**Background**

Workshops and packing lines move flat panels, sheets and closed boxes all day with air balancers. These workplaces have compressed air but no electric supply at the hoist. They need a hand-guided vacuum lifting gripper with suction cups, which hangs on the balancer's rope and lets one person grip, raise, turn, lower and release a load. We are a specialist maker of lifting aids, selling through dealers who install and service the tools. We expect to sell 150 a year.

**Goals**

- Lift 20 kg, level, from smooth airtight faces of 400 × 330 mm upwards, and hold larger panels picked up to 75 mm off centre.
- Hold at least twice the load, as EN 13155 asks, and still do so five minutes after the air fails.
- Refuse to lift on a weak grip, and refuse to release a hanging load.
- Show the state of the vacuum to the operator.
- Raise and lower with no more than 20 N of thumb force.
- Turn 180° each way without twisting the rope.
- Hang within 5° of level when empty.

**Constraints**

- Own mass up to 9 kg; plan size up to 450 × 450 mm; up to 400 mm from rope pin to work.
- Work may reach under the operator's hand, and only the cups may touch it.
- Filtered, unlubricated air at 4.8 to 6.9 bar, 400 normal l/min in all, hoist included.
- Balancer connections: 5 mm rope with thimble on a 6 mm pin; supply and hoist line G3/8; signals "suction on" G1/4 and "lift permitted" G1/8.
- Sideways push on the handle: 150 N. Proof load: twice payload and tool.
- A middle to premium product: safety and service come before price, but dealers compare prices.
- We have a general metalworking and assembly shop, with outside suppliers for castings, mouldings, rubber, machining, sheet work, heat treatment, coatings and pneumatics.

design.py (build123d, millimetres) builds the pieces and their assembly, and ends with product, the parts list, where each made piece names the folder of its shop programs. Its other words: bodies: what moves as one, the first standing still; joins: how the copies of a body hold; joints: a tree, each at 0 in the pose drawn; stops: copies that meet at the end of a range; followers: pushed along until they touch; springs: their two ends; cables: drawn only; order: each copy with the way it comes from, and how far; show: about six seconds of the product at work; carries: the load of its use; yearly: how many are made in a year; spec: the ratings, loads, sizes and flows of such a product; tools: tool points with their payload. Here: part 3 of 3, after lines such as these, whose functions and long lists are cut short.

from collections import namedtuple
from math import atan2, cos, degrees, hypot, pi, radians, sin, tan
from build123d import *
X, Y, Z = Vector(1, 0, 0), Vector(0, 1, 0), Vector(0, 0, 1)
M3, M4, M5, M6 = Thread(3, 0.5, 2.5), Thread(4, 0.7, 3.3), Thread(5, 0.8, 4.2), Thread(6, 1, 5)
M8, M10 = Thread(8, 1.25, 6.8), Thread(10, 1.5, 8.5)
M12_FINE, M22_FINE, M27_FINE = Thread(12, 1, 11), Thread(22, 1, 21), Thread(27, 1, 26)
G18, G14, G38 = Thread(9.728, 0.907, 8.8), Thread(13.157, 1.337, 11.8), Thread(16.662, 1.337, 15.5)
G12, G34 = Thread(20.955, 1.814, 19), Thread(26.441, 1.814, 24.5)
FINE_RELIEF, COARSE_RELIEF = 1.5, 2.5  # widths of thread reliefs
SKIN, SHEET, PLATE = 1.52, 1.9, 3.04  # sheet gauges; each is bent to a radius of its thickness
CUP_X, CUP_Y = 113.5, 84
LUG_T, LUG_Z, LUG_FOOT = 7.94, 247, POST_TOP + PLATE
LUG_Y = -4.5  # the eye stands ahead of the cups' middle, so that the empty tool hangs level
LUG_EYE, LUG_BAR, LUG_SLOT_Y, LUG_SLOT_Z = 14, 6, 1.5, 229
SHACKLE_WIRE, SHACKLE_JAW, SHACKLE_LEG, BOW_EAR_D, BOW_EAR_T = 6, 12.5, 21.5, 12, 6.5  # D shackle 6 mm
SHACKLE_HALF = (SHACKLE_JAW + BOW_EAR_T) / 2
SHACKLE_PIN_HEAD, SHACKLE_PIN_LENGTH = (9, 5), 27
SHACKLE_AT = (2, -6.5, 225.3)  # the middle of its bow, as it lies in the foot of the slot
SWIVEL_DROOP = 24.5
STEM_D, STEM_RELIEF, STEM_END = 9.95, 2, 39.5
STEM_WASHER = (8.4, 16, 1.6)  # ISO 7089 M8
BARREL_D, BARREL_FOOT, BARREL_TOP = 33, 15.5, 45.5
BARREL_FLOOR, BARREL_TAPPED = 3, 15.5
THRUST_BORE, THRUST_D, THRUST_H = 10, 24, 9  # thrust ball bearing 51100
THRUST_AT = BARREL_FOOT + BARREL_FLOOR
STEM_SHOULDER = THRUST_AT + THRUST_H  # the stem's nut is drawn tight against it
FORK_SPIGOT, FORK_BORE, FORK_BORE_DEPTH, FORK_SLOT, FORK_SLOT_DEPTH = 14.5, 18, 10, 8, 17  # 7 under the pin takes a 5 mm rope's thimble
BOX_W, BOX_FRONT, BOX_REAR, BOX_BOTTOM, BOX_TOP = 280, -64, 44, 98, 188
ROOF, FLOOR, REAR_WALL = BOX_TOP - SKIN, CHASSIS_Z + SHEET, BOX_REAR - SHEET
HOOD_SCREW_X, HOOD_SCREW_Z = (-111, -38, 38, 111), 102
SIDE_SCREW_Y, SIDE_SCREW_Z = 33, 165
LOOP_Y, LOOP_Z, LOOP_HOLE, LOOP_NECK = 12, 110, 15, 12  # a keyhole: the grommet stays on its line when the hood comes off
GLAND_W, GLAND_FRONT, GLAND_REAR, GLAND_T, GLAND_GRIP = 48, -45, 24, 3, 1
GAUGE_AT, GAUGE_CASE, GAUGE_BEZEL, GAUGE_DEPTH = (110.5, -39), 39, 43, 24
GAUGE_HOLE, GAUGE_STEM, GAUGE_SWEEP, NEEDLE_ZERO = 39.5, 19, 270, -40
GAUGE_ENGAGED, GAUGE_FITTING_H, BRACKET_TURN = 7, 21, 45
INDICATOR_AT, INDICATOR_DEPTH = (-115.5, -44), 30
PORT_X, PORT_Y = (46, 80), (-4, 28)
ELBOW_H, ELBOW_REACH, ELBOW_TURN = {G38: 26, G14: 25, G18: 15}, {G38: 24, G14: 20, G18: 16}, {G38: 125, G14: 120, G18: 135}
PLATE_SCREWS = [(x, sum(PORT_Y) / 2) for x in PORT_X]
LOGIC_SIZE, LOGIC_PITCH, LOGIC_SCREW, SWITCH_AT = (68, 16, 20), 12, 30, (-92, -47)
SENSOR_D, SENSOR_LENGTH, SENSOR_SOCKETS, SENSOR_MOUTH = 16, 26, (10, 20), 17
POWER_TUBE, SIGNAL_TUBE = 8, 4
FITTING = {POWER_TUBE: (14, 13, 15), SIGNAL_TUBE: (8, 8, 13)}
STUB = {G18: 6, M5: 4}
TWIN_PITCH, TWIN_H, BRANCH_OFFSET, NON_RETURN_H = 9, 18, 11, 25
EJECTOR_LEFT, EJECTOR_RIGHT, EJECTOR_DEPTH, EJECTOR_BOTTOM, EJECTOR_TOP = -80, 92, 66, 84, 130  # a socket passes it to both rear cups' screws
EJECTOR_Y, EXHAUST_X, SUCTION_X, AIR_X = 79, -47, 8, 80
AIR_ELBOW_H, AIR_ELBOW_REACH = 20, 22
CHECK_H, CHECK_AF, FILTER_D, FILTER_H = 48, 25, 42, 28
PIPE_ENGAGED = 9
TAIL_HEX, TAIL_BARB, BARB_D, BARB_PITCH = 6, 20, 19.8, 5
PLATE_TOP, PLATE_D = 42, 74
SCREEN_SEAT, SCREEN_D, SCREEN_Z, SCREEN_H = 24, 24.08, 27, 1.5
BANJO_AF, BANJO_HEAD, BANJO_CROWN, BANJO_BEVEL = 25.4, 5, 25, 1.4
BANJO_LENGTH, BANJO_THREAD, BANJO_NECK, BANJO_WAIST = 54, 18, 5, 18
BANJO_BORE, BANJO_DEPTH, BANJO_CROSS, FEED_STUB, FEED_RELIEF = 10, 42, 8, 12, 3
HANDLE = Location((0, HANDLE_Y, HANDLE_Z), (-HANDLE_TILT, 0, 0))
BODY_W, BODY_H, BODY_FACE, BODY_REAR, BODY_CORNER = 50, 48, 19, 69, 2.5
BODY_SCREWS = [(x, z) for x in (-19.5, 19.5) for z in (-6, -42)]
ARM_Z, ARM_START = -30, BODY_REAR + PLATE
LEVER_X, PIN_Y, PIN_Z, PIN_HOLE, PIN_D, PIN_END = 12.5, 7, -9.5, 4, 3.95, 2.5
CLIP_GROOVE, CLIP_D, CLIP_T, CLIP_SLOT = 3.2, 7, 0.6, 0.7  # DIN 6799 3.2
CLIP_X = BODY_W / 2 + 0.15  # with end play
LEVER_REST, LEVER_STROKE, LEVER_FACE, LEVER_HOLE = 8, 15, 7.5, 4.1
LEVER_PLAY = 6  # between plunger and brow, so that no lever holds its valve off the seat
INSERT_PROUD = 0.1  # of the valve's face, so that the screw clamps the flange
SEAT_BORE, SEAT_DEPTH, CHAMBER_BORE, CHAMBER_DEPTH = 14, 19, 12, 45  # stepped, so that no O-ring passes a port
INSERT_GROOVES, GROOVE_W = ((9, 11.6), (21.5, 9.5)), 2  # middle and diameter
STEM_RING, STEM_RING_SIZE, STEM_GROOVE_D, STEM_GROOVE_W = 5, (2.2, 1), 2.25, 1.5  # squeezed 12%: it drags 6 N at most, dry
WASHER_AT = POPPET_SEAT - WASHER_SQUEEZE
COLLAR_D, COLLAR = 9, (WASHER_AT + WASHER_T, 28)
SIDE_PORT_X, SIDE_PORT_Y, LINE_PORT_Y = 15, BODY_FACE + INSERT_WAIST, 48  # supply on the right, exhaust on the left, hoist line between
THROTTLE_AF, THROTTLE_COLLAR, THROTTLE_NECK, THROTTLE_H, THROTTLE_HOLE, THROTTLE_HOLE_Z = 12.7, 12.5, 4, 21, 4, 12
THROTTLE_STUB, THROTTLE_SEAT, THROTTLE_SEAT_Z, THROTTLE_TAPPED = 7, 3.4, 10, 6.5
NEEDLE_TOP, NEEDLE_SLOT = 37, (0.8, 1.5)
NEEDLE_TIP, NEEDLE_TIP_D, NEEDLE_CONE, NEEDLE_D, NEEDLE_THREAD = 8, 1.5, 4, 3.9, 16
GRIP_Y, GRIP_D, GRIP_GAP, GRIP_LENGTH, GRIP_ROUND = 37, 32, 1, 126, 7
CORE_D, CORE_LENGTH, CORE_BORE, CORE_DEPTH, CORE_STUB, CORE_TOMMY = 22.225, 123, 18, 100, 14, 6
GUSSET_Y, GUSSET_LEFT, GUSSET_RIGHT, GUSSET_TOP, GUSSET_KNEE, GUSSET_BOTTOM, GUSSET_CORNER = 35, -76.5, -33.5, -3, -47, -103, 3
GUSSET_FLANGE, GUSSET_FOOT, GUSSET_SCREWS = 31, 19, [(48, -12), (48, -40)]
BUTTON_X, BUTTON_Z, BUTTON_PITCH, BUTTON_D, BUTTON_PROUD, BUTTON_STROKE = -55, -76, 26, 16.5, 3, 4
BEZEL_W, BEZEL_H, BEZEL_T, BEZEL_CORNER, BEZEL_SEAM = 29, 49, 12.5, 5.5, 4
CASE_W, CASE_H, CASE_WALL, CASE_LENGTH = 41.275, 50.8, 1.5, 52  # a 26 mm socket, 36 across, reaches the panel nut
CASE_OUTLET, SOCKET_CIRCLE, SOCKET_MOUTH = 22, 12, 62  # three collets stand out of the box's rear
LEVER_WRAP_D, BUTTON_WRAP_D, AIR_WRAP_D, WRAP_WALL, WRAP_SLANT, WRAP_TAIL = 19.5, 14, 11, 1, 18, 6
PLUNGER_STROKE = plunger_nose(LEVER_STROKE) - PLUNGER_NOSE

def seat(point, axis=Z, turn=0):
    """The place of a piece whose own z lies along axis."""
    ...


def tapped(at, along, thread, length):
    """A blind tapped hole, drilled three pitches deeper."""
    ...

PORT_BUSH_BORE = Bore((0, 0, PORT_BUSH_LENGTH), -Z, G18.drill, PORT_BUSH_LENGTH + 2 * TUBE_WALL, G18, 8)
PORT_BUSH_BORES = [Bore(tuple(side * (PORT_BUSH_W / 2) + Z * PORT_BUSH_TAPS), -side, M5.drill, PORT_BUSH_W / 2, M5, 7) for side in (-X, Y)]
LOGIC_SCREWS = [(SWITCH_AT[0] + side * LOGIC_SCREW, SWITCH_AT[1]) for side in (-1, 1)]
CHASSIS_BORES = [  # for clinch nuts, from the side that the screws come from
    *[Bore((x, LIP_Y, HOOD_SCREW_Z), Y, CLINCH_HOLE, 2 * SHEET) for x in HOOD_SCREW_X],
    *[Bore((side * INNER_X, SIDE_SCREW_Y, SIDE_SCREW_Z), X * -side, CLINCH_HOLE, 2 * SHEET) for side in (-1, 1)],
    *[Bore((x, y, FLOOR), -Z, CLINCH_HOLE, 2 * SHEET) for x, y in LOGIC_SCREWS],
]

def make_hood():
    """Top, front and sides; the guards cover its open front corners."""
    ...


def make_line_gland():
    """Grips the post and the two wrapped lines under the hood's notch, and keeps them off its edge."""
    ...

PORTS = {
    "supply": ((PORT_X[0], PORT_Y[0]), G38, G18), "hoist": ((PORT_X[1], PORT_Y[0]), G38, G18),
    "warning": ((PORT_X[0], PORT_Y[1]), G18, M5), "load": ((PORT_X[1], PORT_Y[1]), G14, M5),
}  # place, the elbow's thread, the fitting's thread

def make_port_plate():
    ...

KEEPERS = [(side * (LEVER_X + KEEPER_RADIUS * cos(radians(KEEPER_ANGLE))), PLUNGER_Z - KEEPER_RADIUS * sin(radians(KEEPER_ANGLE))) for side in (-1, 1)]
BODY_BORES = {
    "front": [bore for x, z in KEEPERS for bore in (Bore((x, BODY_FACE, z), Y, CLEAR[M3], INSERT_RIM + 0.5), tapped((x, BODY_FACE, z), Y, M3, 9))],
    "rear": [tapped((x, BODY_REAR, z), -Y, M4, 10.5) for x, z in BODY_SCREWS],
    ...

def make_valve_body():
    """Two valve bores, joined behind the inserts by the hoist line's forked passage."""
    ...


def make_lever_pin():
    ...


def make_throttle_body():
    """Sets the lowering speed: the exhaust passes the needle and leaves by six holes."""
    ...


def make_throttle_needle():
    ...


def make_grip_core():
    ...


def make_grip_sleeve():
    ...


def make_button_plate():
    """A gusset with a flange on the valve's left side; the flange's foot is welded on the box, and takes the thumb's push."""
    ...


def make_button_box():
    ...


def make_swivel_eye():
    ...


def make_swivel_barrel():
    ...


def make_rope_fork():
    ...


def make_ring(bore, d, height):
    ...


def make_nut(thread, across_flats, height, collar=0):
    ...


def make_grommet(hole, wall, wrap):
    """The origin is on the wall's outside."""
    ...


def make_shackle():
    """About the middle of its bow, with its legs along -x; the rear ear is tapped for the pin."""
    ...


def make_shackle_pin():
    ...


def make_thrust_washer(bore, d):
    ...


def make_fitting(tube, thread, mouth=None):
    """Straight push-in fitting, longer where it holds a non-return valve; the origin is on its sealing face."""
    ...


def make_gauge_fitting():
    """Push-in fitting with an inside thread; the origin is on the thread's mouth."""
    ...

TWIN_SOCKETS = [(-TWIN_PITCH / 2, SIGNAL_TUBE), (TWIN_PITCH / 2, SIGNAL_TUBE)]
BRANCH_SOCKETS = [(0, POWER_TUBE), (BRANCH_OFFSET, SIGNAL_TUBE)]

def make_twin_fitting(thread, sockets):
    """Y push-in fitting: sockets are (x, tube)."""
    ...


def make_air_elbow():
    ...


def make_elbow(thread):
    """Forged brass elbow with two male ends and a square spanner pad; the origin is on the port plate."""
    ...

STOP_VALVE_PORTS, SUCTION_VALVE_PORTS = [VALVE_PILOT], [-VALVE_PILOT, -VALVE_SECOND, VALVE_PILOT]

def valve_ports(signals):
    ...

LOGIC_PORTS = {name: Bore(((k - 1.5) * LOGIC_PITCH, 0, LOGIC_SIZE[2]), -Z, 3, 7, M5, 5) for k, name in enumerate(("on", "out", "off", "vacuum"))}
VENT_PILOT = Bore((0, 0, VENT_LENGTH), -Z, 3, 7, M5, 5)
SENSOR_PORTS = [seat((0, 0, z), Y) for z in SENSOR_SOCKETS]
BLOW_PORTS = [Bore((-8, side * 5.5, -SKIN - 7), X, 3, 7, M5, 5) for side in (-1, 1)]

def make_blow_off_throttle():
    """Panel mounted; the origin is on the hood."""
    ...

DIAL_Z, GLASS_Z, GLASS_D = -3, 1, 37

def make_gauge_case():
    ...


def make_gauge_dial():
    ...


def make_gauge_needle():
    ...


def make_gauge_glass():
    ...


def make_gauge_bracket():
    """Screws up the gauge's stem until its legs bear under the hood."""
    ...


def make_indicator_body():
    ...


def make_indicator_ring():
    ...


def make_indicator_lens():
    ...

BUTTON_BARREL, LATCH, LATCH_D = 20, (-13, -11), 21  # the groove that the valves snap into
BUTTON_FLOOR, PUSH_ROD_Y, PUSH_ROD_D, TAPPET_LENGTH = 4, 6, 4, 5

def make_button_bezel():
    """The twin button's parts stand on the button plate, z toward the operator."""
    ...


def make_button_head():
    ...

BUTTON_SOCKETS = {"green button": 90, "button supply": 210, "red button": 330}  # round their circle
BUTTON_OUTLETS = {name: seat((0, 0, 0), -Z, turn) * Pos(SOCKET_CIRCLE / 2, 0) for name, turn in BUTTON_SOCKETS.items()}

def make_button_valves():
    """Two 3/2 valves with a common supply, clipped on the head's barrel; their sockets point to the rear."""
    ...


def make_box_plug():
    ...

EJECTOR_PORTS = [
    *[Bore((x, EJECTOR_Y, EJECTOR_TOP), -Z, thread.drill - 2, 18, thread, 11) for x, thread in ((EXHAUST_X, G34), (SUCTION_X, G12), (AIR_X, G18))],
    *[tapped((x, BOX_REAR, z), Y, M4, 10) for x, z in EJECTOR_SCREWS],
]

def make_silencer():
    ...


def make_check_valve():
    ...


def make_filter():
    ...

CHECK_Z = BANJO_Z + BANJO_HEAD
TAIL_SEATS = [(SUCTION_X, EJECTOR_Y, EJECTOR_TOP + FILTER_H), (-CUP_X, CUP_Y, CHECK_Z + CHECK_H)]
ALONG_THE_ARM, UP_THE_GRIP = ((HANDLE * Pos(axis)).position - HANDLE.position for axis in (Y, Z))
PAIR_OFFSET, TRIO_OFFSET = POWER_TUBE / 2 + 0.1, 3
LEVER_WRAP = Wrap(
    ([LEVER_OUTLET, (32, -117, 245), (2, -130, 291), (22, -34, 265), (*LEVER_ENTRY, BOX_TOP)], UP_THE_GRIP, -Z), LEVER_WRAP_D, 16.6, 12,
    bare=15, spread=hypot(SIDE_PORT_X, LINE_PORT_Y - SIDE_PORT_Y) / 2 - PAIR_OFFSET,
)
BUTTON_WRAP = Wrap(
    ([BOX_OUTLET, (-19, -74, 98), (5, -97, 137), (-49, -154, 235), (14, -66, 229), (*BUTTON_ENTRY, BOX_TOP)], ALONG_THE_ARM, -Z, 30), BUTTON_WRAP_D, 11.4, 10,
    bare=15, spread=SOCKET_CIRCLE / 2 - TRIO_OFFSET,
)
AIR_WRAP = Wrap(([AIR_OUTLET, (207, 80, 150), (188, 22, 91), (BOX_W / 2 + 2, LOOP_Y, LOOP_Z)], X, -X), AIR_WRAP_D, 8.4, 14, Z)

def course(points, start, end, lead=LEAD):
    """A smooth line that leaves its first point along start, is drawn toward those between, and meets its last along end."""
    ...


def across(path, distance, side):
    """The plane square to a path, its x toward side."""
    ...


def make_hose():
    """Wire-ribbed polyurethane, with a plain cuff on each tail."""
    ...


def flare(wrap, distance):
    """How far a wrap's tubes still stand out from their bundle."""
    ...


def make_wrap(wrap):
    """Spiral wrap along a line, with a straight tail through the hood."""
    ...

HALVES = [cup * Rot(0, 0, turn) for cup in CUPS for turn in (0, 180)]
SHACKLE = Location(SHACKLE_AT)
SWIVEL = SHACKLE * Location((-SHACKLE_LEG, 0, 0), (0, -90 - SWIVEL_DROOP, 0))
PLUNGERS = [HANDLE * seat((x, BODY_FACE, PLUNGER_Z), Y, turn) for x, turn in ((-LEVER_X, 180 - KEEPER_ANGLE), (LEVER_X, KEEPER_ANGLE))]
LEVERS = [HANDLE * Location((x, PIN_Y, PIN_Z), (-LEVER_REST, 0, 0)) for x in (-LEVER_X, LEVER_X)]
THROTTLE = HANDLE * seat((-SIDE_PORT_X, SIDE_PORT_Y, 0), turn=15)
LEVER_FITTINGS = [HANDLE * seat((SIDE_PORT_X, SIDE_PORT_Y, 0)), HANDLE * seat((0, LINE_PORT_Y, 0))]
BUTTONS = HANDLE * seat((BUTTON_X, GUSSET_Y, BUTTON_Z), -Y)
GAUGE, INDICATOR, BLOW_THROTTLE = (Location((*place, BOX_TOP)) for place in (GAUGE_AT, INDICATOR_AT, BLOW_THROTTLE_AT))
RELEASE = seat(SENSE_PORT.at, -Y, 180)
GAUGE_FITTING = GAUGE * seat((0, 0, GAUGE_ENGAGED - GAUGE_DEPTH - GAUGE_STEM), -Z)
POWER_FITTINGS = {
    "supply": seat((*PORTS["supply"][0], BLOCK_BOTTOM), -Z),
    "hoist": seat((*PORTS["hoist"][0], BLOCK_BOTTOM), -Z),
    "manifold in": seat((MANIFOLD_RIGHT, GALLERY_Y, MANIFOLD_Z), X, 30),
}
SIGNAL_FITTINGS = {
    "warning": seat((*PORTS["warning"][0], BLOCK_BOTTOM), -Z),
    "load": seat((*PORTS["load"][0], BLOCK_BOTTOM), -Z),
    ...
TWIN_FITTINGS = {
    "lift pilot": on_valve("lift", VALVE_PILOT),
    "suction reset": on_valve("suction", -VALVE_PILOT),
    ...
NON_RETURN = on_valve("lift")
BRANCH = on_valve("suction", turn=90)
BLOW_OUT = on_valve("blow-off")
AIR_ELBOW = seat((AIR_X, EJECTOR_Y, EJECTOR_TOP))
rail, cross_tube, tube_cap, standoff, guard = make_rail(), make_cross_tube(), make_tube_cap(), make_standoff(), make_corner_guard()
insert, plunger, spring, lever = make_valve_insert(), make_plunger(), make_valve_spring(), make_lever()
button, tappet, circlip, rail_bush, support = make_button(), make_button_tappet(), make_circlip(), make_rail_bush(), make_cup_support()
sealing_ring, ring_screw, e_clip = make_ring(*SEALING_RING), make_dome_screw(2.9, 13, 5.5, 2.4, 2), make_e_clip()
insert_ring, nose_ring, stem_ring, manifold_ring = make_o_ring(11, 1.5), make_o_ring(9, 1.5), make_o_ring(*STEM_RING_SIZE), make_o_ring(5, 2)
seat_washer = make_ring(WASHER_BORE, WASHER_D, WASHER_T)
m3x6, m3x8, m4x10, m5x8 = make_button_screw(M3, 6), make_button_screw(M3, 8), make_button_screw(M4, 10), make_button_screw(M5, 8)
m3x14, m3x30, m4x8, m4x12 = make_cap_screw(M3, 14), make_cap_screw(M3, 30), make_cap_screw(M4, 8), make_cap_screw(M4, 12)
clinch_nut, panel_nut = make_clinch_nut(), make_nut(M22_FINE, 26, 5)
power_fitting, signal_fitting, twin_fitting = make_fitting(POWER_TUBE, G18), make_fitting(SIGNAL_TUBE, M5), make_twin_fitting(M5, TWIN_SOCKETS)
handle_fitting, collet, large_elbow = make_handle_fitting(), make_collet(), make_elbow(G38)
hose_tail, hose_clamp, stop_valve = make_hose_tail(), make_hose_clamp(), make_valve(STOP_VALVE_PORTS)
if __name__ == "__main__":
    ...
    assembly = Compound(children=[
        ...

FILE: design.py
        *[Location((x, y, FLOOR + LOGIC_SIZE[2] / 2)) * m3x14 for x, y in LOGIC_SCREWS],  # Logic screw
        *[place * power_fitting for place in POWER_FITTINGS.values()],  # Power fitting
        *[place * signal_fitting for place in SIGNAL_FITTINGS.values()],  # Signal fitting
        *[place * twin_fitting for place in TWIN_FITTINGS.values()],  # Twin fitting
        BRANCH * make_twin_fitting(G18, BRANCH_SOCKETS),  # Branch fitting-1
        BLOW_OUT * make_fitting(SIGNAL_TUBE, G18),  # Reducing fitting-1
        AIR_ELBOW * make_air_elbow(),  # Air elbow-1
        Location((EXHAUST_X, EJECTOR_Y, EJECTOR_TOP)) * make_silencer(),  # Silencer-1
        Location((-CUP_X, CUP_Y, CHECK_Z)) * make_check_valve(),  # Check valve-1
        Location((SUCTION_X, EJECTOR_Y, EJECTOR_TOP)) * make_filter(),  # Filter-1
        *[Location(place) * hose_tail for place in TAIL_SEATS],  # Hose tail
        Location() * make_hose(),  # Vacuum hose-1
        *[seat(Vector(place) + Z * (TAIL_HEX + 3), turn=60) * hose_clamp for place in TAIL_SEATS],  # Hose clamp
        Location() * make_hood(),  # Hood-1
        Location((0, 0, ROOF - GLAND_T)) * make_line_gland(),  # Line gland-1
        seat((BOX_W / 2, LOOP_Y, LOOP_Z), X) * make_grommet(LOOP_HOLE, SKIN, AIR_WRAP_D),  # Grommet-1
        Location((0, 0, ROOF)) * make_port_plate(),  # Port plate-1
        *[seat((x, BOX_FRONT, HOOD_SCREW_Z), -Y) * m3x6 for x in HOOD_SCREW_X],  # Cover screw
        *[seat((side * BOX_W / 2, SIDE_SCREW_Y, SIDE_SCREW_Z), X * side) * m3x6 for side in (-1, 1)],  # Cover screw
        *[Location((*place, BOX_TOP)) * m3x6 for place in PLATE_SCREWS],  # Cover screw
        *[Location((side * BOX_W / 2, BOX_FRONT, (ROOF + BOX_BOTTOM) / 2), (0, 90 - 90 * side, 0)) * guard for side in (1, -1)],  # Corner guard
        *[seat((x, PORT_Y[0], BOX_TOP), turn=ELBOW_TURN[G38]) * large_elbow for x in PORT_X],  # Large elbow
        seat((*PORTS["load"][0], BOX_TOP), turn=ELBOW_TURN[G14]) * make_elbow(G14),  # Load elbow-1
        seat((*PORTS["warning"][0], BOX_TOP), turn=ELBOW_TURN[G18]) * make_elbow(G18),  # Warning elbow-1
        GAUGE * make_gauge_case(),  # Gauge case-1
        GAUGE * make_gauge_dial(),  # Gauge dial-1
        GAUGE * Rot(0, 0, NEEDLE_ZERO) * make_gauge_needle(),  # Gauge needle-1
        GAUGE * make_gauge_glass(),  # Gauge glass-1
        GAUGE * Rot(0, 0, BRACKET_TURN) * make_gauge_bracket(),  # Gauge bracket-1
        GAUGE_FITTING * make_gauge_fitting(),  # Gauge fitting-1
        INDICATOR * make_indicator_body(),  # Indicator body-1
        INDICATOR * make_indicator_ring(),  # Indicator ring-1
        INDICATOR * make_indicator_lens(),  # Indicator lens-1
        INDICATOR * seat((0, 0, -SKIN), -Z) * panel_nut,  # Panel nut-1
        BLOW_THROTTLE * make_blow_off_throttle(),  # Blow-off throttle-1
        BLOW_THROTTLE * make_nut(M12_FINE, 14, 4),  # Throttle nut-1
        HANDLE * make_valve_body(),  # Valve body-1
        *[HANDLE * seat((x, ARM_START, z), Y) * m4x12 for x, z in BODY_SCREWS],  # Handle screw
        *[place * insert for place in PLUNGERS],  # Valve insert
        *[place * plunger for place in PLUNGERS],  # Plunger
        *[place * Pos(0, 0, COLLAR[1]) * spring for place in PLUNGERS],  # Valve spring
        *[place * Pos(0, 0, INSERT_GROOVES[0][0]) * insert_ring for place in PLUNGERS],  # Insert O-ring
        *[place * Pos(0, 0, INSERT_GROOVES[1][0]) * nose_ring for place in PLUNGERS],  # Nose O-ring
        *[place * Pos(0, 0, STEM_RING) * stem_ring for place in PLUNGERS],  # Stem O-ring
        *[place * Pos(0, 0, WASHER_AT) * seat_washer for place in PLUNGERS],  # Seat washer
        *[HANDLE * seat((x, BODY_FACE - INSERT_PROUD, z), -Y) * m3x8 for x, z in KEEPERS],  # Insert screw
        LEVERS[0] * lever,  # Down lever-1
        LEVERS[1] * lever,  # Up lever-1
        HANDLE * seat((0, PIN_Y, PIN_Z), X) * make_lever_pin(),  # Lever pin-1
        *[HANDLE * seat((side * (CLIP_X + (CLIP_SLOT - CLIP_T) / 2), PIN_Y, PIN_Z), X * side) * e_clip for side in (-1, 1)],  # E-clip
        THROTTLE * make_throttle_body(),  # Throttle body-1
        THROTTLE * make_throttle_needle(),  # Throttle needle-1
        THROTTLE * Pos(0, 0, THROTTLE_H) * make_nut(M5, 8, 4.7),  # Needle nut-1
        *[place * handle_fitting for place in LEVER_FITTINGS],  # Handle fitting
        *[place * collet for place in LEVER_FITTINGS],  # Release collet
        HANDLE * Pos(0, GRIP_Y, -BODY_H) * make_grip_core(),  # Grip core-1
        HANDLE * Pos(0, GRIP_Y, -BODY_H - GRIP_GAP) * make_grip_sleeve(),  # Grip sleeve-1
        HANDLE * make_button_plate(),  # Button plate-1
        HANDLE * Pos(BUTTON_X, GUSSET_Y + SHEET, BUTTON_Z) * make_button_box(),  # Button box-1
        *[HANDLE * seat((-BODY_W / 2 - SHEET, y, z), -X) * m4x8 for y, z in GUSSET_SCREWS],  # Gusset screw
        BUTTONS * make_button_head(),  # Button head-1
        BUTTONS * make_button_bezel(),  # Button bezel-1
        BUTTONS * Pos(0, BUTTON_PITCH / 2, 0) * button,  # Release button-1
        BUTTONS * Pos(0, -BUTTON_PITCH / 2, 0) * Rot(0, 0, 180) * button,  # Suction button-1
        BUTTONS * seat((0, 0, -SHEET), -Z) * panel_nut,  # Panel nut-2
        BUTTONS * make_button_valves(),  # Button valves-1
        *[BUTTONS * Pos(0, side * PUSH_ROD_Y, -BUTTON_BARREL) * tappet for side in (1, -1)],  # Button tappet
        BUTTONS * seat((0, 0, -SHEET - CASE_LENGTH), -Z) * make_box_plug(),  # Box plug-1
        Location() * make_wrap(LEVER_WRAP),  # Lever line wrap-1
        Location() * make_wrap(BUTTON_WRAP),  # Button line wrap-1
        Location() * make_wrap(AIR_WRAP),  # Air line wrap-1
        SHACKLE * make_shackle(),  # Shackle-1
        SHACKLE * seat((-SHACKLE_LEG, -SHACKLE_JAW / 2 - BOW_EAR_T, 0), -Y) * make_shackle_pin(),  # Shackle pin-1
        SWIVEL * make_swivel_eye(),  # Swivel eye-1
        SWIVEL * Pos(0, 0, STEM_SHOULDER) * make_ring(*STEM_WASHER),  # Stem washer-1
        SWIVEL * Pos(0, 0, STEM_SHOULDER + STEM_WASHER[2]) * make_nut(M8, 13, 6.8, 2.4),  # Lock nut-1
        SWIVEL * Pos(0, 0, THRUST_AT) * make_thrust_washer(THRUST_BORE + 1, THRUST_D),  # Thrust housing washer-1
        SWIVEL * Pos(0, 0, THRUST_AT + THRUST_H / 2) * make_thrust_washer(THRUST_BORE, THRUST_D),  # Thrust shaft washer-1
        SWIVEL * make_swivel_barrel(),  # Swivel barrel-1
        SWIVEL * make_rope_fork(),  # Rope fork-1
    ])


# ---------------------------------------------------------------- product

STAINLESS, FREE_STAINLESS, HARD_STAINLESS = "stainless steel 304", "stainless steel 303", "stainless steel 420"
STEEL, ALUMINIUM, BRASS = "structural steel S355", "aluminium 6061-T6", "brass C360"


def male(thread, start, end):
    return {"male": True, "d": thread.d, "pitch": thread.pitch, "from": [0, 0, start], "to": [0, 0, end]}


def female(thread, start, end):
    return {**male(thread, start, end), "male": False}


def threads_of(bores):
    return [{"male": False, "d": b.thread.d, "pitch": b.thread.pitch, "from": list(b.at), "to": list(Vector(b.at) + b.along * b.tapped)} for b in bores if b.thread]


def made(folder, material=STAINLESS, finish="stainless steel", **more):
    return {"folder": folder, "material": material, "finish": finish, **more}


def bought(name, material, finish, grams, *threads, **more):
    return {"bought": name, "material": material, "finish": finish, "grams": grams, **({"threads": list(threads)} if threads else {}), **more}


def standard(name, finish="stainless steel"):
    return {"bought": name, "finish": finish}


def copies(name, *numbers):
    return [f"{name}-{n}" for n in numbers]


GAUGE_UNIT, INDICATOR_UNIT = "vacuum gauge 40 mm, -1 to 0 bar, rear G1/8, panel mount", "pneumatic indicator 22 mm, orange by its spring, blanked by air pressure"
BUTTON_UNIT, THRUST_UNIT = "twin push button 22 mm, spring return", "thrust ball bearing 51100"
BUTTON_VALVE_UNIT = "twin 3/2 push-button valve block, spring return, for 4 mm tube"
SHACKLE_UNIT = "D shackle 6 mm with socket-head screw pin, working load 250 kg"
HANDLE_FITTING = "push-in fitting G1/8 for 8 mm tube, with release collet"
BANJO_THREADS = [male(G12, -BANJO_LENGTH, BANJO_THREAD - BANJO_LENGTH)]

pieces = {
    "Post": made("post"), "Cross tube": made("cross_tube"), "Rail": made("rail"), "Tube cap": made("tube_cap"), "Post cap": made("post_cap"),
    "Lug": made("lug"), "Arm": made("arm"), "Handle plate": made("handle_plate"), "Standoff": made("standoff"),
    "Rail bush": made("rail_bush"), "Port bush": made("port_bush", threads=threads_of([PORT_BUSH_BORE, *PORT_BUSH_BORES])),
    "Chassis": made("chassis"), "Hood": made("hood"), "Port plate": made("port_plate"),
    "Corner guard": made("corner_guard", "rubber EPDM", "black rubber"),
    "Line gland": made("line_gland", "rubber EPDM", "black rubber"),
    "Port block": made("port_block", ALUMINIUM, "aluminium"),
    "Manifold": made("manifold", ALUMINIUM, "aluminium"),
    "Hollow screw": made("hollow_screw", ALUMINIUM, "#3f7fae anodised aluminium", threads=BANJO_THREADS),
    "Feed screw": made("feed_screw", ALUMINIUM, "#3f7fae anodised aluminium", threads=[*BANJO_THREADS, male(G12, BANJO_HEAD + FEED_RELIEF, BANJO_HEAD + FEED_STUB)]),
    "Valve body": made("valve_body", ALUMINIUM, "#121214 anodised aluminium", threads=threads_of(b for bores in BODY_BORES.values() for b in bores)),
    "Valve insert": made("valve_insert", BRASS, "nickel"),
    "Plunger": made("plunger", HARD_STAINLESS),
    "Valve spring": made("valve_spring"),
    "Down lever": made("lever", STEEL, "#d8101e paint"),
    "Up lever": made("lever", STEEL, "#0b5a3c paint"),
    "Lever pin": made("lever_pin", HARD_STAINLESS),
    "Throttle body": made("throttle_body", BRASS, "brass", threads=[male(G18, -FINE_RELIEF, -THROTTLE_STUB), female(M5, THROTTLE_H, THROTTLE_H - THROTTLE_TAPPED)]),
    "Throttle needle": made("throttle_needle", BRASS, "brass", threads=[male(M5, NEEDLE_THREAD, NEEDLE_TOP)]),
    "Grip core": made("grip_core", ALUMINIUM, "aluminium", threads=[male(M10, COARSE_RELIEF, CORE_STUB)]),
    "Button plate": made("button_plate"), "Button box": made("button_box"),
    "Swivel eye": made("swivel_eye", FREE_STAINLESS, threads=[male(M8, STEM_SHOULDER + STEM_RELIEF, STEM_END)]),

    "Swivel barrel": made("swivel_barrel", ALUMINIUM, "aluminium", threads=[female(M27_FINE, BARREL_TOP, BARREL_TOP - BARREL_TAPPED)]),
    "Rope fork": made("rope_fork", FREE_STAINLESS, threads=[male(M27_FINE, BARREL_TOP - FORK_SPIGOT, BARREL_TOP - FINE_RELIEF)]),
    "Cup rubber": bought("bellows suction cup 110 mm, NBR, 380 N at -60 kPa", "rubber NBR", "#2e3036 rubber", 76),
    "Cup plate": bought("G1/2 fitting plate of the 110 mm cup", ALUMINIUM, "#17181c anodised aluminium", 122, female(G12, PLATE_TOP, SCREEN_Z + SCREEN_H)),
    "Clamp ring half": bought("clamp ring half of the 110 mm cup", "PA6-GF30", "#f2b705 plastic", 18),
    "Cup support": bought("load support of the 110 mm cup", "PA6", "black plastic", 26),
    "Grip sleeve": bought("foam grip 32 x 126 for 22 mm tube, closed end", "foam", "#2b2b2d foam", 17),
    "Ejector": bought("multistage vacuum ejector, -75 kPa from 4 bar, 130 Nl/min at 6 bar", "aluminium", "#26282b plastic", 680, *threads_of(EJECTOR_PORTS)),
    "Silencer": bought("through-flow silencer G3/4", "PP", "#202127 plastic", 85, male(G34, 0, -PIPE_ENGAGED)),
    "Check valve": bought("vacuum check valve G1/2", "brass", "brass", 115, female(G12, 0, FEED_STUB + 1), female(G12, CHECK_H, CHECK_H - 11)),
    "Filter": bought("in-line vacuum filter G1/2 with clear bowl", "PC", "clear", 35, male(G12, 0, -PIPE_ENGAGED), female(G12, FILTER_H, FILTER_H - 11)),
    "Hose tail": bought("hose tail G1/2 x 19", "brass", "brass", 48, male(G12, 0, -PIPE_ENGAGED)),
    "Vacuum hose": bought("ribbed polyurethane vacuum hose 19 mm", "TPU", "#d9d6b8 plastic", 55, flexible=True),
    "Hose clamp": bought("worm-drive hose clamp 16-27", STAINLESS, "stainless steel", 12),
    "Cup screen": bought("cup screen 24 mm", "brass", "brass", 3),
    "Screen circlip": bought("retaining ring DIN 472 24 x 1.2", "stainless spring steel 301", "stainless steel", 1.4, flexible=True),
    "Sealing ring": bought("sealing washer DIN 7603 A 21 x 26", "aluminium", "aluminium", 1),
    "Seat washer": bought("valve seat washer 2.4 x 8 x 1.5, NBR 80", "rubber NBR", "black rubber", 0.1),
    "Suction valve": bought("5/2 valve G1/8, bistable, air piloted", "aluminium", "aluminium", 70, *threads_of(valve_ports(SUCTION_VALVE_PORTS))),
    "Lift interlock valve": bought("2/2 valve G1/8, normally shut, air piloted", "aluminium", "aluminium", 60, *threads_of(valve_ports(STOP_VALVE_PORTS))),
    "Blow-off valve": bought("2/2 valve G1/8, normally shut, vacuum-tight, air piloted", "aluminium", "aluminium", 60, *threads_of(valve_ports(STOP_VALVE_PORTS))),
    "Non-return valve": bought("non-return valve G1/8 to 8 mm push-in, free from thread to tube", "brass", "nickel", 20, male(G18, 0, -STUB[G18])),
    "Vent valve": bought(
        "2/2 vent valve G1/8, 6 mm bore, normally shut, vacuum-tight, air piloted, sintered inlet", "aluminium", "aluminium", 25, male(G18, 0, -STUB[G18]), *threads_of([VENT_PILOT]),
    ),
    "Release interlock valve": bought("3/2 pressure threshold valve M5, 4 mm push-in, passes below its setting of 0.5 to 4 bar", "brass", "nickel", 35, male(M5, 0, -STUB[M5])),
    "Vacuum switch": bought("pneumatic vacuum switch M5, 3/2 changeover, -50 kPa", "PA6", "black plastic", 40, *threads_of(LOGIC_PORTS.values())),
    "Blow-off throttle": bought("flow control valve M5, panel mount", "brass", "nickel", 35, male(M12_FINE, 0, 9), *threads_of(BLOW_PORTS)),
    "Throttle nut": bought("panel nut M12x1", "brass", "nickel", 1.8, female(M12_FINE, 0, 4)),
    "Panel nut": bought("panel nut M22x1", "PA6", "black plastic", 2, female(M22_FINE, 0, 5)),
    "Gauge case": bought(GAUGE_UNIT, "steel", "chrome", 55, male(G18, -GAUGE_DEPTH, -GAUGE_DEPTH - GAUGE_STEM)),
    "Gauge dial": bought(GAUGE_UNIT, "aluminium", "white paint", 1),
    "Gauge needle": bought(GAUGE_UNIT, "aluminium", "black paint", 0.1),
    "Gauge glass": bought(GAUGE_UNIT, "PC", "clear", 1),
    "Gauge bracket": bought("panel bracket for a 40 mm gauge", "steel", "zinc steel", 18, female(G18, -GAUGE_DEPTH - 11, -GAUGE_DEPTH - 5.5)),
    "Gauge fitting": bought("push-in fitting, inside G1/8, for 4 mm tube", "brass", "nickel", 10, female(G18, 0, GAUGE_ENGAGED)),
    "Indicator body": bought(INDICATOR_UNIT, "PA6", "black plastic", 16, male(M22_FINE, 0, -22)),
    "Indicator ring": bought(INDICATOR_UNIT, "aluminium", "chrome", 1),
    "Indicator lens": bought(INDICATOR_UNIT, "PC", "#ff5a14 plastic", 2),
    "Button head": bought(BUTTON_UNIT, "PA6", "#1b1c20 plastic", 20, male(M22_FINE, 0, -10)),
    "Button bezel": bought(BUTTON_UNIT, "zinc", "chrome", 12),
    "Release button": bought(BUTTON_UNIT, "PA6", "#cf1535 plastic", 2),
    "Suction button": bought(BUTTON_UNIT, "PA6", "#089a74 plastic", 2),
    "Button valves": bought(BUTTON_VALVE_UNIT, "PA6", "black plastic", 30),
    "Button tappet": bought(BUTTON_VALVE_UNIT, "brass", "brass", 0.6),
    "Box plug": bought("ribbed tube plug 41 x 51 with a 22 mm hole", "LDPE", "black plastic", 5, flexible=True),
    "Large elbow": bought("brass elbow R3/8 x G3/8", "brass", "brass", 52, male(G38, 0, -PIPE_ENGAGED)),
    "Load elbow": bought("brass elbow R1/4 x G1/4", "brass", "brass", 30, male(G14, 0, -PIPE_ENGAGED)),
    "Warning elbow": bought("brass elbow R1/8 x G1/8", "brass", "brass", 15, male(G18, 0, -PIPE_ENGAGED)),
    "Handle fitting": bought(HANDLE_FITTING, "brass", "nickel", 13, male(G18, 0, -STUB[G18])),
    "Release collet": bought(HANDLE_FITTING, "acetal (POM)", "#3c8fd6 plastic", 0.5),
    "Power fitting": bought("push-in fitting G1/8 for 8 mm tube", "brass", "nickel", 13, male(G18, 0, -STUB[G18])),
    "Signal fitting": bought("push-in fitting M5 for 4 mm tube", "brass", "nickel", 3.5, male(M5, 0, -STUB[M5])),
    "Reducing fitting": bought("push-in fitting G1/8 for 4 mm tube", "brass", "nickel", 9, male(G18, 0, -STUB[G18])),
    "Twin fitting": bought("push-in Y fitting M5 for two 4 mm tubes", "PBT", "black plastic", 5, male(M5, 0, -STUB[M5])),
    "Branch fitting": bought("push-in Y fitting G1/8 for an 8 and a 4 mm tube", "PBT", "black plastic", 14, male(G18, 0, -STUB[G18])),
    "Air elbow": bought("push-in elbow G1/8 for 8 mm tube", "PBT", "black plastic", 13, male(G18, 0, -STUB[G18])),
    "Lever line wrap": bought("spiral wrap 16 mm", "LDPE", "#1c1d21 plastic", 10, flexible=True),
    "Button line wrap": bought("spiral wrap 12 mm", "LDPE", "#1c1d21 plastic", 8, flexible=True),
    "Air line wrap": bought("spiral wrap 8 mm", "LDPE", "#1c1d21 plastic", 5, flexible=True),
    "Grommet": bought("grommet 10 mm for a 15 mm hole", "rubber EPDM", "black rubber", 1),
    "Shackle": bought(SHACKLE_UNIT, STAINLESS, "stainless steel", 22, *threads_of([tapped((-SHACKLE_LEG, SHACKLE_JAW / 2, 0), Y, M6, BOW_EAR_T)])),
    "Shackle pin": bought(SHACKLE_UNIT, STAINLESS, "stainless steel", 8, male(M6, -SHACKLE_JAW - BOW_EAR_T, -SHACKLE_PIN_LENGTH)),
    "Thrust housing washer": bought(THRUST_UNIT, "steel", "steel", 10),
    "Thrust shaft washer": bought(THRUST_UNIT, "steel", "steel", 10),
    "Ring screw": standard("TAPPING 2.9x13"), "Chassis screw": standard("ISO7380 M5x8"), "Wall screw": standard("ISO7380 M4x10"),
    "Valve screw": standard("ISO4762 M3x30"), "Logic screw": standard("ISO4762 M3x14"), "Clinch nut": standard("CLINCH M3"), "Cover screw": standard("ISO7380 M3x6"),
    "Handle screw": standard("ISO4762 M4x12"), "Gusset screw": standard("ISO4762 M4x8"), "Insert screw": standard("ISO7380 M3x8"),
    "Lock nut": standard("ISO7040 M8"), "Stem washer": standard("ISO7089 M8"), "Needle nut": standard("ISO4032 M5", "brass"), "E-clip": standard("DIN6799 3.2"),
    "Manifold O-ring": standard("ORING 5x2", "black rubber"), "Insert O-ring": standard("ORING 11x1.5", "black rubber"),
    "Nose O-ring": standard("ORING 9x1.5", "black rubber"), "Stem O-ring": standard("ORING 2.2x1", "black rubber"),
}


def put(what, way=Z, travel=30, **more):
    return {"put": [what] if isinstance(what, str) else what, "from": list(way), "travel": travel, **more}


def way(place, axis):
    return (place * Pos(axis)).position - place.position


BACK, UP, SWIVEL_AXIS = ALONG_THE_ARM, UP_THE_GRIP, way(SWIVEL, Z)


def cup_steps(n):
    halves = {2 * n - 1: way(HALVES[2 * n - 2], Y), 2 * n: way(HALVES[2 * n - 1], Y)}
    return [
        {"group": f"cup {n}", "steps": [
            {"put": [f"Cup plate-{n}"]}, put(f"Cup screen-{n}", -Z, 10), put(f"Screen circlip-{n}", -Z, 10), put(f"Cup support-{n}", -Z, 15), put(f"Cup rubber-{n}", -Z, 35),
            *[put(f"Clamp ring half-{k}", side, 55) for k, side in halves.items()],
            *[put(f"Ring screw-{k}", side, 35) for k, side in halves.items()],
        ]},
        put(f"Sealing ring-{n}", -Z, 5), put(f"@cup {n}", -Z, 20), put(f"Sealing ring-{n + 4}", Z, 5),
        put(f"Hollow screw-{n}" if n < 4 else "Feed screw-1", Z, 60),
    ]


def cartridge_steps(n):
    return [
        {"group": f"plunger {n}", "steps": [{"put": [f"Plunger-{n}"]}, put(f"Seat washer-{n}", -BACK, 50), put(f"Stem O-ring-{n}", -BACK, 30)]},
        {"group": f"cartridge {n}", "steps": [{"put": [f"Valve insert-{n}"]}, put([f"Insert O-ring-{n}", f"Nose O-ring-{n}"], BACK, 20), put(f"@plunger {n}", BACK, 50)]},
        put(f"Valve spring-{n}", -BACK, 65), put(f"@cartridge {n}", -BACK, 65), put(f"Insert screw-{n}", -BACK, 25),
    ]


def fitting_steps(name, places, *which):
    return [put(f"{name}-{list(places).index(key) + 1}", way(places[key], Z), 8) for key in which or places]


THROTTLE_FITTINGS = ["throttle in", "throttle out"]

order = [
    {"put": ["Post-1"]}, put("Port bush-1", X, 10), put("Tube cap-5", -Z), put("Post cap-1"), put("Lug-1"), put("Cross tube-1", X), put("Cross tube-2", -X),
    put("Rail-1", X), put("Rail-2", -X), put(copies("Rail bush", 1, 2, 3, 4), -Z, 40), put(copies("Tube cap", 1, 3), -Y), put(copies("Tube cap", 2, 4), Y),
    put("Arm-1", -Y), put("Handle plate-1", -BACK), put(copies("Standoff", 1, 2, 3, 4)),
    *[step for n in (1, 2, 3, 4) for step in cup_steps(n)],
    {"group": "lever valve", "steps": [
        {"put": ["Valve body-1"]}, *cartridge_steps(1), *cartridge_steps(2),
        put(["Down lever-1", "Up lever-1"], -BACK), put("Lever pin-1", X, 60), put(copies("E-clip", 1, 2), -BACK, 10),
        put("Throttle body-1", UP, 12), put("Throttle needle-1", UP, 20), put("Needle nut-1", UP, 20),
        put(["Handle fitting-1", "Release collet-1"], UP, 10), put(["Handle fitting-2", "Release collet-2"], UP, 10),
        put("Grip core-1", -UP, 20), put("Grip sleeve-1", -UP, 130),
    ]},
    put("@lever valve", -BACK), put(copies("Handle screw", 1, 2, 3, 4), BACK, 15),
    {"group": "buttons", "steps": [
        {"put": ["Button plate-1"]}, put("Button box-1", BACK), put(["Button head-1", "Button bezel-1", "Release button-1", "Suction button-1"], -BACK, 20),
        put("Panel nut-2", BACK, 60), put(["Button valves-1", *copies("Button tappet", 1, 2)], BACK, 60), put("Box plug-1", BACK, 20),
    ]},
    put("@buttons", -X), put(copies("Gusset screw", 1, 2), -X, 12),
    {"group": "controls", "steps": [
        {"put": ["Chassis-1"]}, *[put(f"Clinch nut-{n}", bore.along, 5) for n, bore in enumerate(CHASSIS_BORES, 1)],
        put("Ejector-1", Y), put(copies("Wall screw", 1, 2, 3, 4), -Y, 15),
        {"group": "valve bank", "steps": [
            {"put": ["Manifold-1"]}, put(copies("Manifold O-ring", 1, 2, 3), -Y, 5),
            put(["Lift interlock valve-1", "Suction valve-1", "Blow-off valve-1"], -Y), put(copies("Valve screw", 1, 2, 3, 4, 5, 6), -Y, 35),
            *fitting_steps("Power fitting", POWER_FITTINGS, "manifold in"), put(["Non-return valve-1", "Branch fitting-1", "Reducing fitting-1"], -Y, 8),
            *fitting_steps("Signal fitting", SIGNAL_FITTINGS, "manifold out", "suction set", "blow-off pilot"),
            *fitting_steps("Twin fitting", TWIN_FITTINGS, "lift pilot", "suction reset", "suction off"),
        ]},
        put("@valve bank", Z, 90), put(copies("Wall screw", 5, 6), Y, 15),
        put("Vacuum switch-1", Z, 90), put(copies("Logic screw", 1, 2), Z, 20),
        *fitting_steps("Signal fitting", SIGNAL_FITTINGS, "switch off", "switch vacuum"), *fitting_steps("Twin fitting", TWIN_FITTINGS, "switch on", "switch out"),
    ]},
    put("@controls", Z, 180), put(copies("Chassis screw", 1, 2, 3, 4), Z, 100),
    put("Vent valve-1", X, 8), *fitting_steps("Signal fitting", SIGNAL_FITTINGS, "vent pilot", "post blow-off"), *fitting_steps("Twin fitting", TWIN_FITTINGS, "post vacuum"),
    {"group": "ports", "steps": [
        {"put": ["Port block-1"]}, *fitting_steps("Power fitting", POWER_FITTINGS, "supply", "hoist"), *fitting_steps("Signal fitting", SIGNAL_FITTINGS, "warning", "load"),
        put("Release interlock valve-1", -Y, 8),
    ]},
    put("@ports", Z, 50), put(copies("Wall screw", 7, 8), Y, 15),
    put(["Check valve-1", "Air elbow-1", "Filter-1"], Z, 15), put(copies("Hose tail", 1, 2), Z, 15), put("Silencer-1", Z, 15),
    {"group": "hose", "steps": [{"put": ["Vacuum hose-1"]}, put(copies("Hose clamp", 1, 2), -Z, 15)]}, put("@hose"),
    {"group": "hood", "steps": [
        {"put": ["Hood-1"]}, put(["Gauge case-1", "Gauge dial-1", "Gauge needle-1", "Gauge glass-1"], Z, 45), put("Gauge bracket-1", -Z, 45), put("Gauge fitting-1", -Z, 10),
        put(["Indicator body-1", "Indicator ring-1", "Indicator lens-1"], Z, 35), put("Panel nut-1", -Z, 35),
        put("Blow-off throttle-1", -Z, 25), put("Throttle nut-1", Z, 20), *fitting_steps("Signal fitting", SIGNAL_FITTINGS, *THROTTLE_FITTINGS),
        put(copies("Corner guard", 1, 2), -Y),
    ]},
    # The two handle bundles stand upright beside the post while the hood passes over them; held 80 above its place, it takes its own four tubes.
    # The bundles are then bent forward into five collets outside the handle. To service, press those five and lift the hood.
    put("Line gland-1", Z, 80), put("@hood", Z, 170), put("Grommet-1", -Z, 25),
    put(copies("Cover screw", 1, 2, 3, 4), -Y, 10), put("Cover screw-5", -X, 10), put("Cover screw-6", X, 10),
    put("Port plate-1", Z, 80), put(copies("Cover screw", 7, 8), Z, 10), *[put(elbow, Z, 15) for elbow in ("Warning elbow-1", "Load elbow-1", *copies("Large elbow", 1, 2))],
    {"put": ["Shackle-1"], "path": [[0, -2.4, 4.5], [31, 0, 0], [0, 0, 40]]},
    {"group": "swivel", "steps": [
        {"put": ["Swivel barrel-1"]}, put(["Thrust housing washer-1", "Thrust shaft washer-1"], SWIVEL_AXIS), put("Swivel eye-1", -SWIVEL_AXIS),
        put("Stem washer-1", SWIVEL_AXIS), put("Lock nut-1", SWIVEL_AXIS), put("Rope fork-1", SWIVEL_AXIS, 20),
    ]},
    put("@swivel", -X), put("Shackle pin-1", -Y, 30),
    *[{"put": [f"{line} line wrap-1"], "in_place": "wound"} for line in ("Lever", "Button", "Air")],
]

# Welds are TIG, and those of the frame airtight. Anaerobic sealant seals and locks the metal pipe threads, hollow screws,
# grip core, rope fork, stem nut and the handle's screws; threads in plastic take PTFE tape. The O-rings are greased.
joins = [
    *[["Post-1", other, "weld"] for other in ("Tube cap-5", "Post cap-1", "Cross tube-1", "Cross tube-2", "Arm-1", "Port bush-1")],
    *[[f"Rail-{n}", other, "weld"] for n in (1, 2) for other in (f"Cross tube-{n}", *copies("Tube cap", 2 * n - 1, 2 * n), *copies("Standoff", 5 - 2 * n, 6 - 2 * n), *copies("Rail bush", n, n + 2))],
    ["Post cap-1", "Lug-1", "weld"], ["Arm-1", "Handle plate-1", "weld"], ["Button plate-1", "Button box-1", "weld"],
    *[[f"Cup {part}-{n}", f"Cup plate-{n}", "press"] for part in ("screen", "support") for n in (1, 2, 3, 4)],
    *[[f"Clamp ring half-{n}", f"Cup rubber-{(n + 1) // 2}", "clamp"] for n in range(1, 9)],
    *[[f"Clinch nut-{n}", "Chassis-1", "press"] for n in range(1, len(CHASSIS_BORES) + 1)],
    *[[guard, "Hood-1", "glue"] for guard in copies("Corner guard", 1, 2)], ["Line gland-1", "Post-1", "press"],
    ["Grommet-1", "Hood-1", "snap"],
    ["Lever line wrap-1", "Line gland-1", "press"], ["Button line wrap-1", "Line gland-1", "press"], ["Air line wrap-1", "Grommet-1", "press"],
    *[join for n in (1, 2) for join in (["Vacuum hose-1", f"Hose tail-{n}", "press"], [f"Hose clamp-{n}", "Vacuum hose-1", "clamp"])],
    ["Grip sleeve-1", "Grip core-1", "glue"], ["Box plug-1", "Button box-1", "press"], ["Button valves-1", "Button head-1", "snap"],
    ["Shackle pin-1", "Shackle-1", "glue"],  # threadlocker
]


def joint(name, kind, on, place, axis, **more):
    return {"name": name, "type": kind, "on": on, "moves": name, "at": list(place.position), "axis": list(axis), **more}


def port(x, y):
    """A point in a port of the lever valve."""
    return list((HANDLE * Pos(x, y, -STUB[G18] - 3)).position)


PAYLOAD, OWN_MASS, SUPPLY_BAR = 20, 7.5, 6.9  # kg, kg, bar
SIDES = (("down", 1, "Down lever-1"), ("up", 2, "Up lever-1"))
KEYS = (("release", 1, 1), ("suction", 2, -1))
RISE = Vector(0, LUG_Y - SHACKLE_HALF, LUG_Z + (LUG_EYE - SHACKLE_WIRE) / 2) - Vector(0, *SHACKLE_AT[1:])  # takes the shackle's rear leg to the eye's top
UPRIGHT = {"shackle": RISE.length, "eye": 90 + SWIVEL_DROOP}


# ---------------------------------------------------------------- tubes

PLUGGED, STATION = 8, 10  # how deep a tube sits in its socket; distance between the points of a run


def socket(place, mouth, x=0, y=0):
    """The straight end of a tube in a push-in socket: (point, way out), from its tip to the mouth."""
    return [((place * Pos(x, y, z)).position, way(place, Z)) for z in (mouth - PLUGGED, mouth)]


def wrapped(start, wrap, offset=0, turn=0, twist=0):
    """A tube from its socket through a wrap, offset from the wrap's middle and twisting round it."""
    path = course(*wrap.line)
    count = round(path.length / STATION)

    def at(share):
        aside = X * (offset + flare(wrap, share * path.length))
        return across(path, share * path.length, wrap.side).from_local_coords(aside.rotate(Axis.Z, turn + twist * (1 - cos(pi * share)) / 2))

    stations = [(at(k / count), (at(min(k / count + 0.001, 1)) - at(max(k / count - 0.001, 0))).normalized()) for k in range(count + 1)]
    return start[:1 if wrap.bare else 2] + stations + [(at(1) + wrap.line[2] * WRAP_TAIL, wrap.line[2])]


def tube(d, colour, start, end, *pulls):
    """A polyurethane tube from one socket to another, drawn toward the points between."""
    (first, leaving), (last, out) = SOCKETS[start][-1], SOCKETS[end][-1]
    path = course([first, *pulls, last], leaving, -out, 5 * d)
    count = round(path.length / (2 * d))
    between = [(path @ (k / count), path % (k / count)) for k in range(1, count)]
    stations = SOCKETS[start] + between + [(point, -heading) for point, heading in reversed(SOCKETS[end])]
    return {"d": d, "finish": f"{colour} plastic", "through": [["frame", list(point), list(heading)] for point, heading in stations]}


POWER_MOUTH, SIGNAL_MOUTH = FITTING[POWER_TUBE][2], FITTING[SIGNAL_TUBE][2]
PAIR_TURN = degrees(atan2(SIDE_PORT_Y - LINE_PORT_Y, SIDE_PORT_X))
SOCKETS = {
    **{name: socket(place, POWER_MOUTH) for name, place in POWER_FITTINGS.items()},
    **{name: socket(place, SIGNAL_MOUTH) for name, place in SIGNAL_FITTINGS.items()},
    **{f"{name} {n}": socket(place, TWIN_H, x) for name, place in TWIN_FITTINGS.items() for n, (x, _) in enumerate(TWIN_SOCKETS, 1)},
    **{name: socket(RELEASE * place, SENSOR_MOUTH) for name, place in zip(("release out", "release in"), SENSOR_PORTS)},
    "lift out": socket(NON_RETURN, NON_RETURN_H),
    "suction out": socket(BRANCH, TWIN_H),
    "suction signal": socket(BRANCH, TWIN_H, BRANCH_OFFSET),
    "blow-off out": socket(BLOW_OUT, SIGNAL_MOUTH),
    "gauge": socket(GAUGE_FITTING, GAUGE_FITTING_H),
    "indicator": socket(INDICATOR * seat((0, 0, 0), -Z), INDICATOR_DEPTH),
    "ejector": wrapped(socket(AIR_ELBOW * seat((0, 0, AIR_ELBOW_H), X), AIR_ELBOW_REACH), AIR_WRAP),
    **{name: wrapped(socket(place, POWER_MOUTH), LEVER_WRAP, PAIR_OFFSET, PAIR_TURN + turn, 220)
       for name, place, turn in zip(("lever supply", "lever line"), LEVER_FITTINGS, (0, 180))},
    **{name: wrapped(socket(BUTTONS * BUTTON_OUTLETS[name], SOCKET_MOUTH), BUTTON_WRAP, TRIO_OFFSET, turn) for name, turn in BUTTON_SOCKETS.items()},
}

# The one supply is the hoist's filtered air, 4.8 to 6.9 bar and 400 Nl/min: at 6.9 bar the ejector takes 147 and the lift 235. Nothing is electric.
#   Supply:   supply elbow, port block, manifold; its gallery feeds the three valves and the two buttons.
#   Hoist:    orifice, lift interlock valve, non-return valve, green lever, hoist elbow: the hoist's air can't run back to a failing supply.
#             The red lever vents the hoist through the brass throttle, and needs no supply.
#   Suction:  the green button sets the bistable suction valve to "on", which drives the ejector and tells the hoist at the load elbow.
#             It draws through filter, hose, check valve, frame and hollow screws from the cups. The check valve stands on the frame,
#             and keeps the vacuum if air, hose or filter fail; the vent and blow-off valves are shut without air.
#   Release:  the red button resets the suction valve to "off", and blows off through the throttle while it is held. "Off" holds the
#             vent valve open, so that no vacuum stays in the cups or builds up as they are pressed down.
#             The release interlock valve is screwed into the hoist line itself and set for the tool and 2 kg: the pressure that
#             carries a load also blocks the red button, until the load is down and the rope slack.
#   Permit:   the vacuum switch passes "on" while the vacuum is deeper than -50 kPa, and "off" while it isn't. Only that pressure opens
#             the lift interlock valve, blanks the indicator and fills the warning elbow. A weak grip, vacuum left with suction off,
#             a lost signal tube or a lost supply each stop the lift, and the indicator's spring shows orange.
# The tubes to gauge, indicator and throttle are long enough for the hood to lift 80.
cables = [
    tube(POWER_TUBE, "blue", "supply", "manifold in", (57, 48, 115), (-11, 23, 124), (77, 22, 115), (-10, 52, 118)),
    tube(POWER_TUBE, "black", "lever supply", "lift out", (-46, 24, 159), (69, -91, -29), (143, -16, 266), (-24, -87, 197)),
    tube(POWER_TUBE, "black", "lever line", "hoist", (26, -25, 105)),
    tube(POWER_TUBE, "black", "ejector", "suction out", (109, -17, 99), (3, -76, 125)),
    tube(SIGNAL_TUBE, "black", "button supply", "manifold out", (-41, -14, 128), (-109, 1, 183), (-144, 0, 153)),
    tube(SIGNAL_TUBE, "green", "green button", "suction set", (-41, -31, 162)),
    tube(SIGNAL_TUBE, "red", "red button", "release in", (2, -51, 171), (49, -24, 124)),
    tube(SIGNAL_TUBE, "red", "release out", "suction reset 2", (52, -26, 124), (-36, -55, 144)),
    tube(SIGNAL_TUBE, "red", "suction reset 1", "blow-off pilot", (-75, -37, 134)),
    tube(SIGNAL_TUBE, "blue", "blow-off out", "throttle in", (-104, -67, 107), (-150, 44, 104), (-155, -15, 180)),
    tube(SIGNAL_TUBE, "white", "throttle out", "post blow-off", (-138, 16, 180), (-21, 82, 152), (34, 36, 195)),
    tube(SIGNAL_TUBE, "white", "post vacuum 1", "gauge", (44, -141, 124), (51, 41, 235), (77, -25, 30)),
    tube(SIGNAL_TUBE, "white", "post vacuum 2", "switch vacuum", (-9, -57, 106), (-13, -5, 123), (-46, -23, 182)),
    tube(SIGNAL_TUBE, "green", "suction signal", "switch on 2", (-87, -34, 155)),
    tube(SIGNAL_TUBE, "green", "switch on 1", "load", (-83, -74, 169), (15, 13, 163), (48, -68, 88), (-11, -2, 189), (49, 12, 109)),
    tube(SIGNAL_TUBE, "grey", "suction off 1", "switch off", (-53, -34, 145), (-78, -24, 149)),
    tube(SIGNAL_TUBE, "grey", "suction off 2", "vent pilot", (-22, -61, 130), (97, -11, 169), (113, -24, 137)),
    tube(SIGNAL_TUBE, "yellow", "switch out 1", "lift pilot 1", (-65, -37, 155), (-101, -57, 138), (-49, -27, 197)),
    tube(SIGNAL_TUBE, "yellow", "switch out 2", "indicator", (-92, -6, 178), (-105, 38, 85), (-135, -52, 100)),
    tube(SIGNAL_TUBE, "yellow", "lift pilot 2", "warning", (-7, -50, 142), (53, -8, 164), (21, 1, 123)),
]

product = {
    "name": "Vacuum lifting gripper, 20 kg",
    "yearly": 150,
    "pieces": pieces,
    "bodies": {
        "frame": ["Post-1"],
        "shackle": ["Shackle-1", "Shackle pin-1"],
        "eye": ["Swivel eye-1", "Lock nut-1", "Stem washer-1", "Thrust shaft washer-1"],
        "swivel": ["Swivel barrel-1", "Rope fork-1", "Thrust housing washer-1"],
        **{f"{side} lever": [lever] for side, _, lever in SIDES},
        **{f"{side} plunger": [f"Plunger-{n}", f"Stem O-ring-{n}", f"Seat washer-{n}"] for side, n, _ in SIDES},
        **{f"{name} button": [f"{name.title()} button-1"] for name, _, _ in KEYS},
        **{f"{name} tappet": [f"Button tappet-{n}"] for name, n, _ in KEYS},
        "needle": ["Gauge needle-1"],
    },
    "joins": joins,
    "joints": [
        # The rope draws the loose shackle up the slot; in the eye it also turns upright, with the swivel over the lug
        joint("shackle", "slide", "frame", SHACKLE, RISE.normalized(), range=[0, RISE.length], slack=True, holds_by="load"),
        joint("eye", "hinge", "shackle", SWIVEL, Y, slack=True),
        joint("swivel", "hinge", "eye", SWIVEL * Pos(0, 0, THRUST_AT), SWIVEL_AXIS),  # the hoist's hoses allow 180 each way
        *[joint(f"{side} lever", "hinge", "frame", LEVERS[n - 1], X, range=[-LEVER_PLAY, LEVER_STROKE]) for side, n, _ in SIDES],
        *[joint(f"{side} plunger", "slide", "frame", PLUNGERS[n - 1], BACK, range=[0, PLUNGER_STROKE]) for side, n, _ in SIDES],
        # Springs in the bought head and valves return buttons and tappets
        *[joint(f"{name} button", "slide", "frame", BUTTONS * Pos(0, side * BUTTON_PITCH / 2, BEZEL_T), BACK, range=[0, BUTTON_STROKE], holds_by="hand") for name, _, side in KEYS],
        *[joint(f"{name} tappet", "slide", "frame", BUTTONS * Pos(0, side * PUSH_ROD_Y, -BUTTON_BARREL), BACK, range=[0, BUTTON_STROKE]) for name, _, side in KEYS],
        joint("needle", "hinge", "frame", GAUGE * Pos(0, 0, DIAL_Z), Z, range=[0, GAUGE_SWEEP], holds_by="load"),
    ],
    "followers": [
        *[{"joint": f"{side} plunger", "between": [f"Plunger-{n}", lever], "toward": -1} for side, n, lever in SIDES],
        *[{"joint": f"{name} tappet", "between": [f"Button tappet-{n}", f"{name.title()} button-1"], "toward": -1} for name, n, _ in KEYS],
    ],
    "stops": [
        *[{"joint": f"{side} lever", "at": -LEVER_PLAY, "between": [lever, "Valve body-1"]} for side, _, lever in SIDES],
        *[{"joint": f"{side} plunger", "at": PLUNGER_STROKE, "between": [f"Plunger-{n}", "Valve body-1"]} for side, n, _ in SIDES],
    ],
    "springs": [
        {"copy": f"Valve spring-{n}", "from": [f"{side} plunger", list((PLUNGERS[n - 1] * Pos(0, 0, COLLAR[1])).position)],
         "to": ["frame", list((PLUNGERS[n - 1] * Pos(0, 0, CHAMBER_DEPTH)).position)]} for side, n, _ in SIDES
    ],
    "cables": cables,
    "order": order,
    "tools": [{"on": "Post-1", "at": [0, 0, 0], "payload_kg": PAYLOAD}],  # the four cups share the load
    "show": [
        {"move": UPRIGHT, "seconds": 1.2},
        {"move": {"suction button": BUTTON_STROKE}, "seconds": 0.3},
        {"move": {"suction button": 0, "needle": 0.7 * GAUGE_SWEEP}, "seconds": 0.7},
        {"move": {"up lever": LEVER_STROKE}, "seconds": 0.5},
        {"move": {"up lever": 0, "swivel": 180}, "seconds": 1},
        {"move": {"down lever": LEVER_STROKE}, "seconds": 0.5},
        {"move": {"down lever": 0, "release button": BUTTON_STROKE}, "seconds": 0.4},
        {"move": {"release button": 0, "needle": 0}, "seconds": 0.5},
        {"move": {"shackle": 0, "eye": 0, "swivel": 0}, "seconds": 1},
    ],
    "carries": [{"on": copies("Cup plate", 1, 2, 3, 4), "newtons": PAYLOAD * 9.81}],
    "spec": {
        "grams": 1000 * OWN_MASS,
        "mates": [["Cup plate-1", "G1/2"]],
        "loads": [
            {"on": "Lug-1", "newtons": 2 * (PAYLOAD + OWN_MASS) * 9.81, "way": list(Z), "at": [0, LUG_Y, LUG_Z + LUG_EYE / 2]},  # proof load
            {"on": "Grip sleeve-1", "newtons": 150, "way": list(X)},
            *[{"joint": f"{side} lever", "newtons": 40} for side, _, _ in SIDES],
            {"on": "Button plate-1", "newtons": 100, "way": list(BACK), "at": list((BUTTONS * Pos(0, -BUTTON_PITCH / 2)).position)},
            {"in": "Valve body-1", "bar": SUPPLY_BAR},
        ],
        "work": [{"drive": f"{side} lever", "by": "finger", "out": f"{side} plunger", "travel": round(PLUNGER_STROKE, 1), "newtons": 20} for side, _, _ in SIDES],
        "flows": [
            {"of": "air", "bar": SUPPLY_BAR, "in": port(SIDE_PORT_X, SIDE_PORT_Y), "out": port(0, LINE_PORT_Y), "open": {"up lever": LEVER_STROKE}, "shut": {"up lever": 0}},
            {"of": "air", "bar": SUPPLY_BAR, "in": port(0, LINE_PORT_Y), "out": port(-SIDE_PORT_X, SIDE_PORT_Y), "open": {"down lever": LEVER_STROKE}, "shut": {"down lever": 0}},
        ],
    },
}
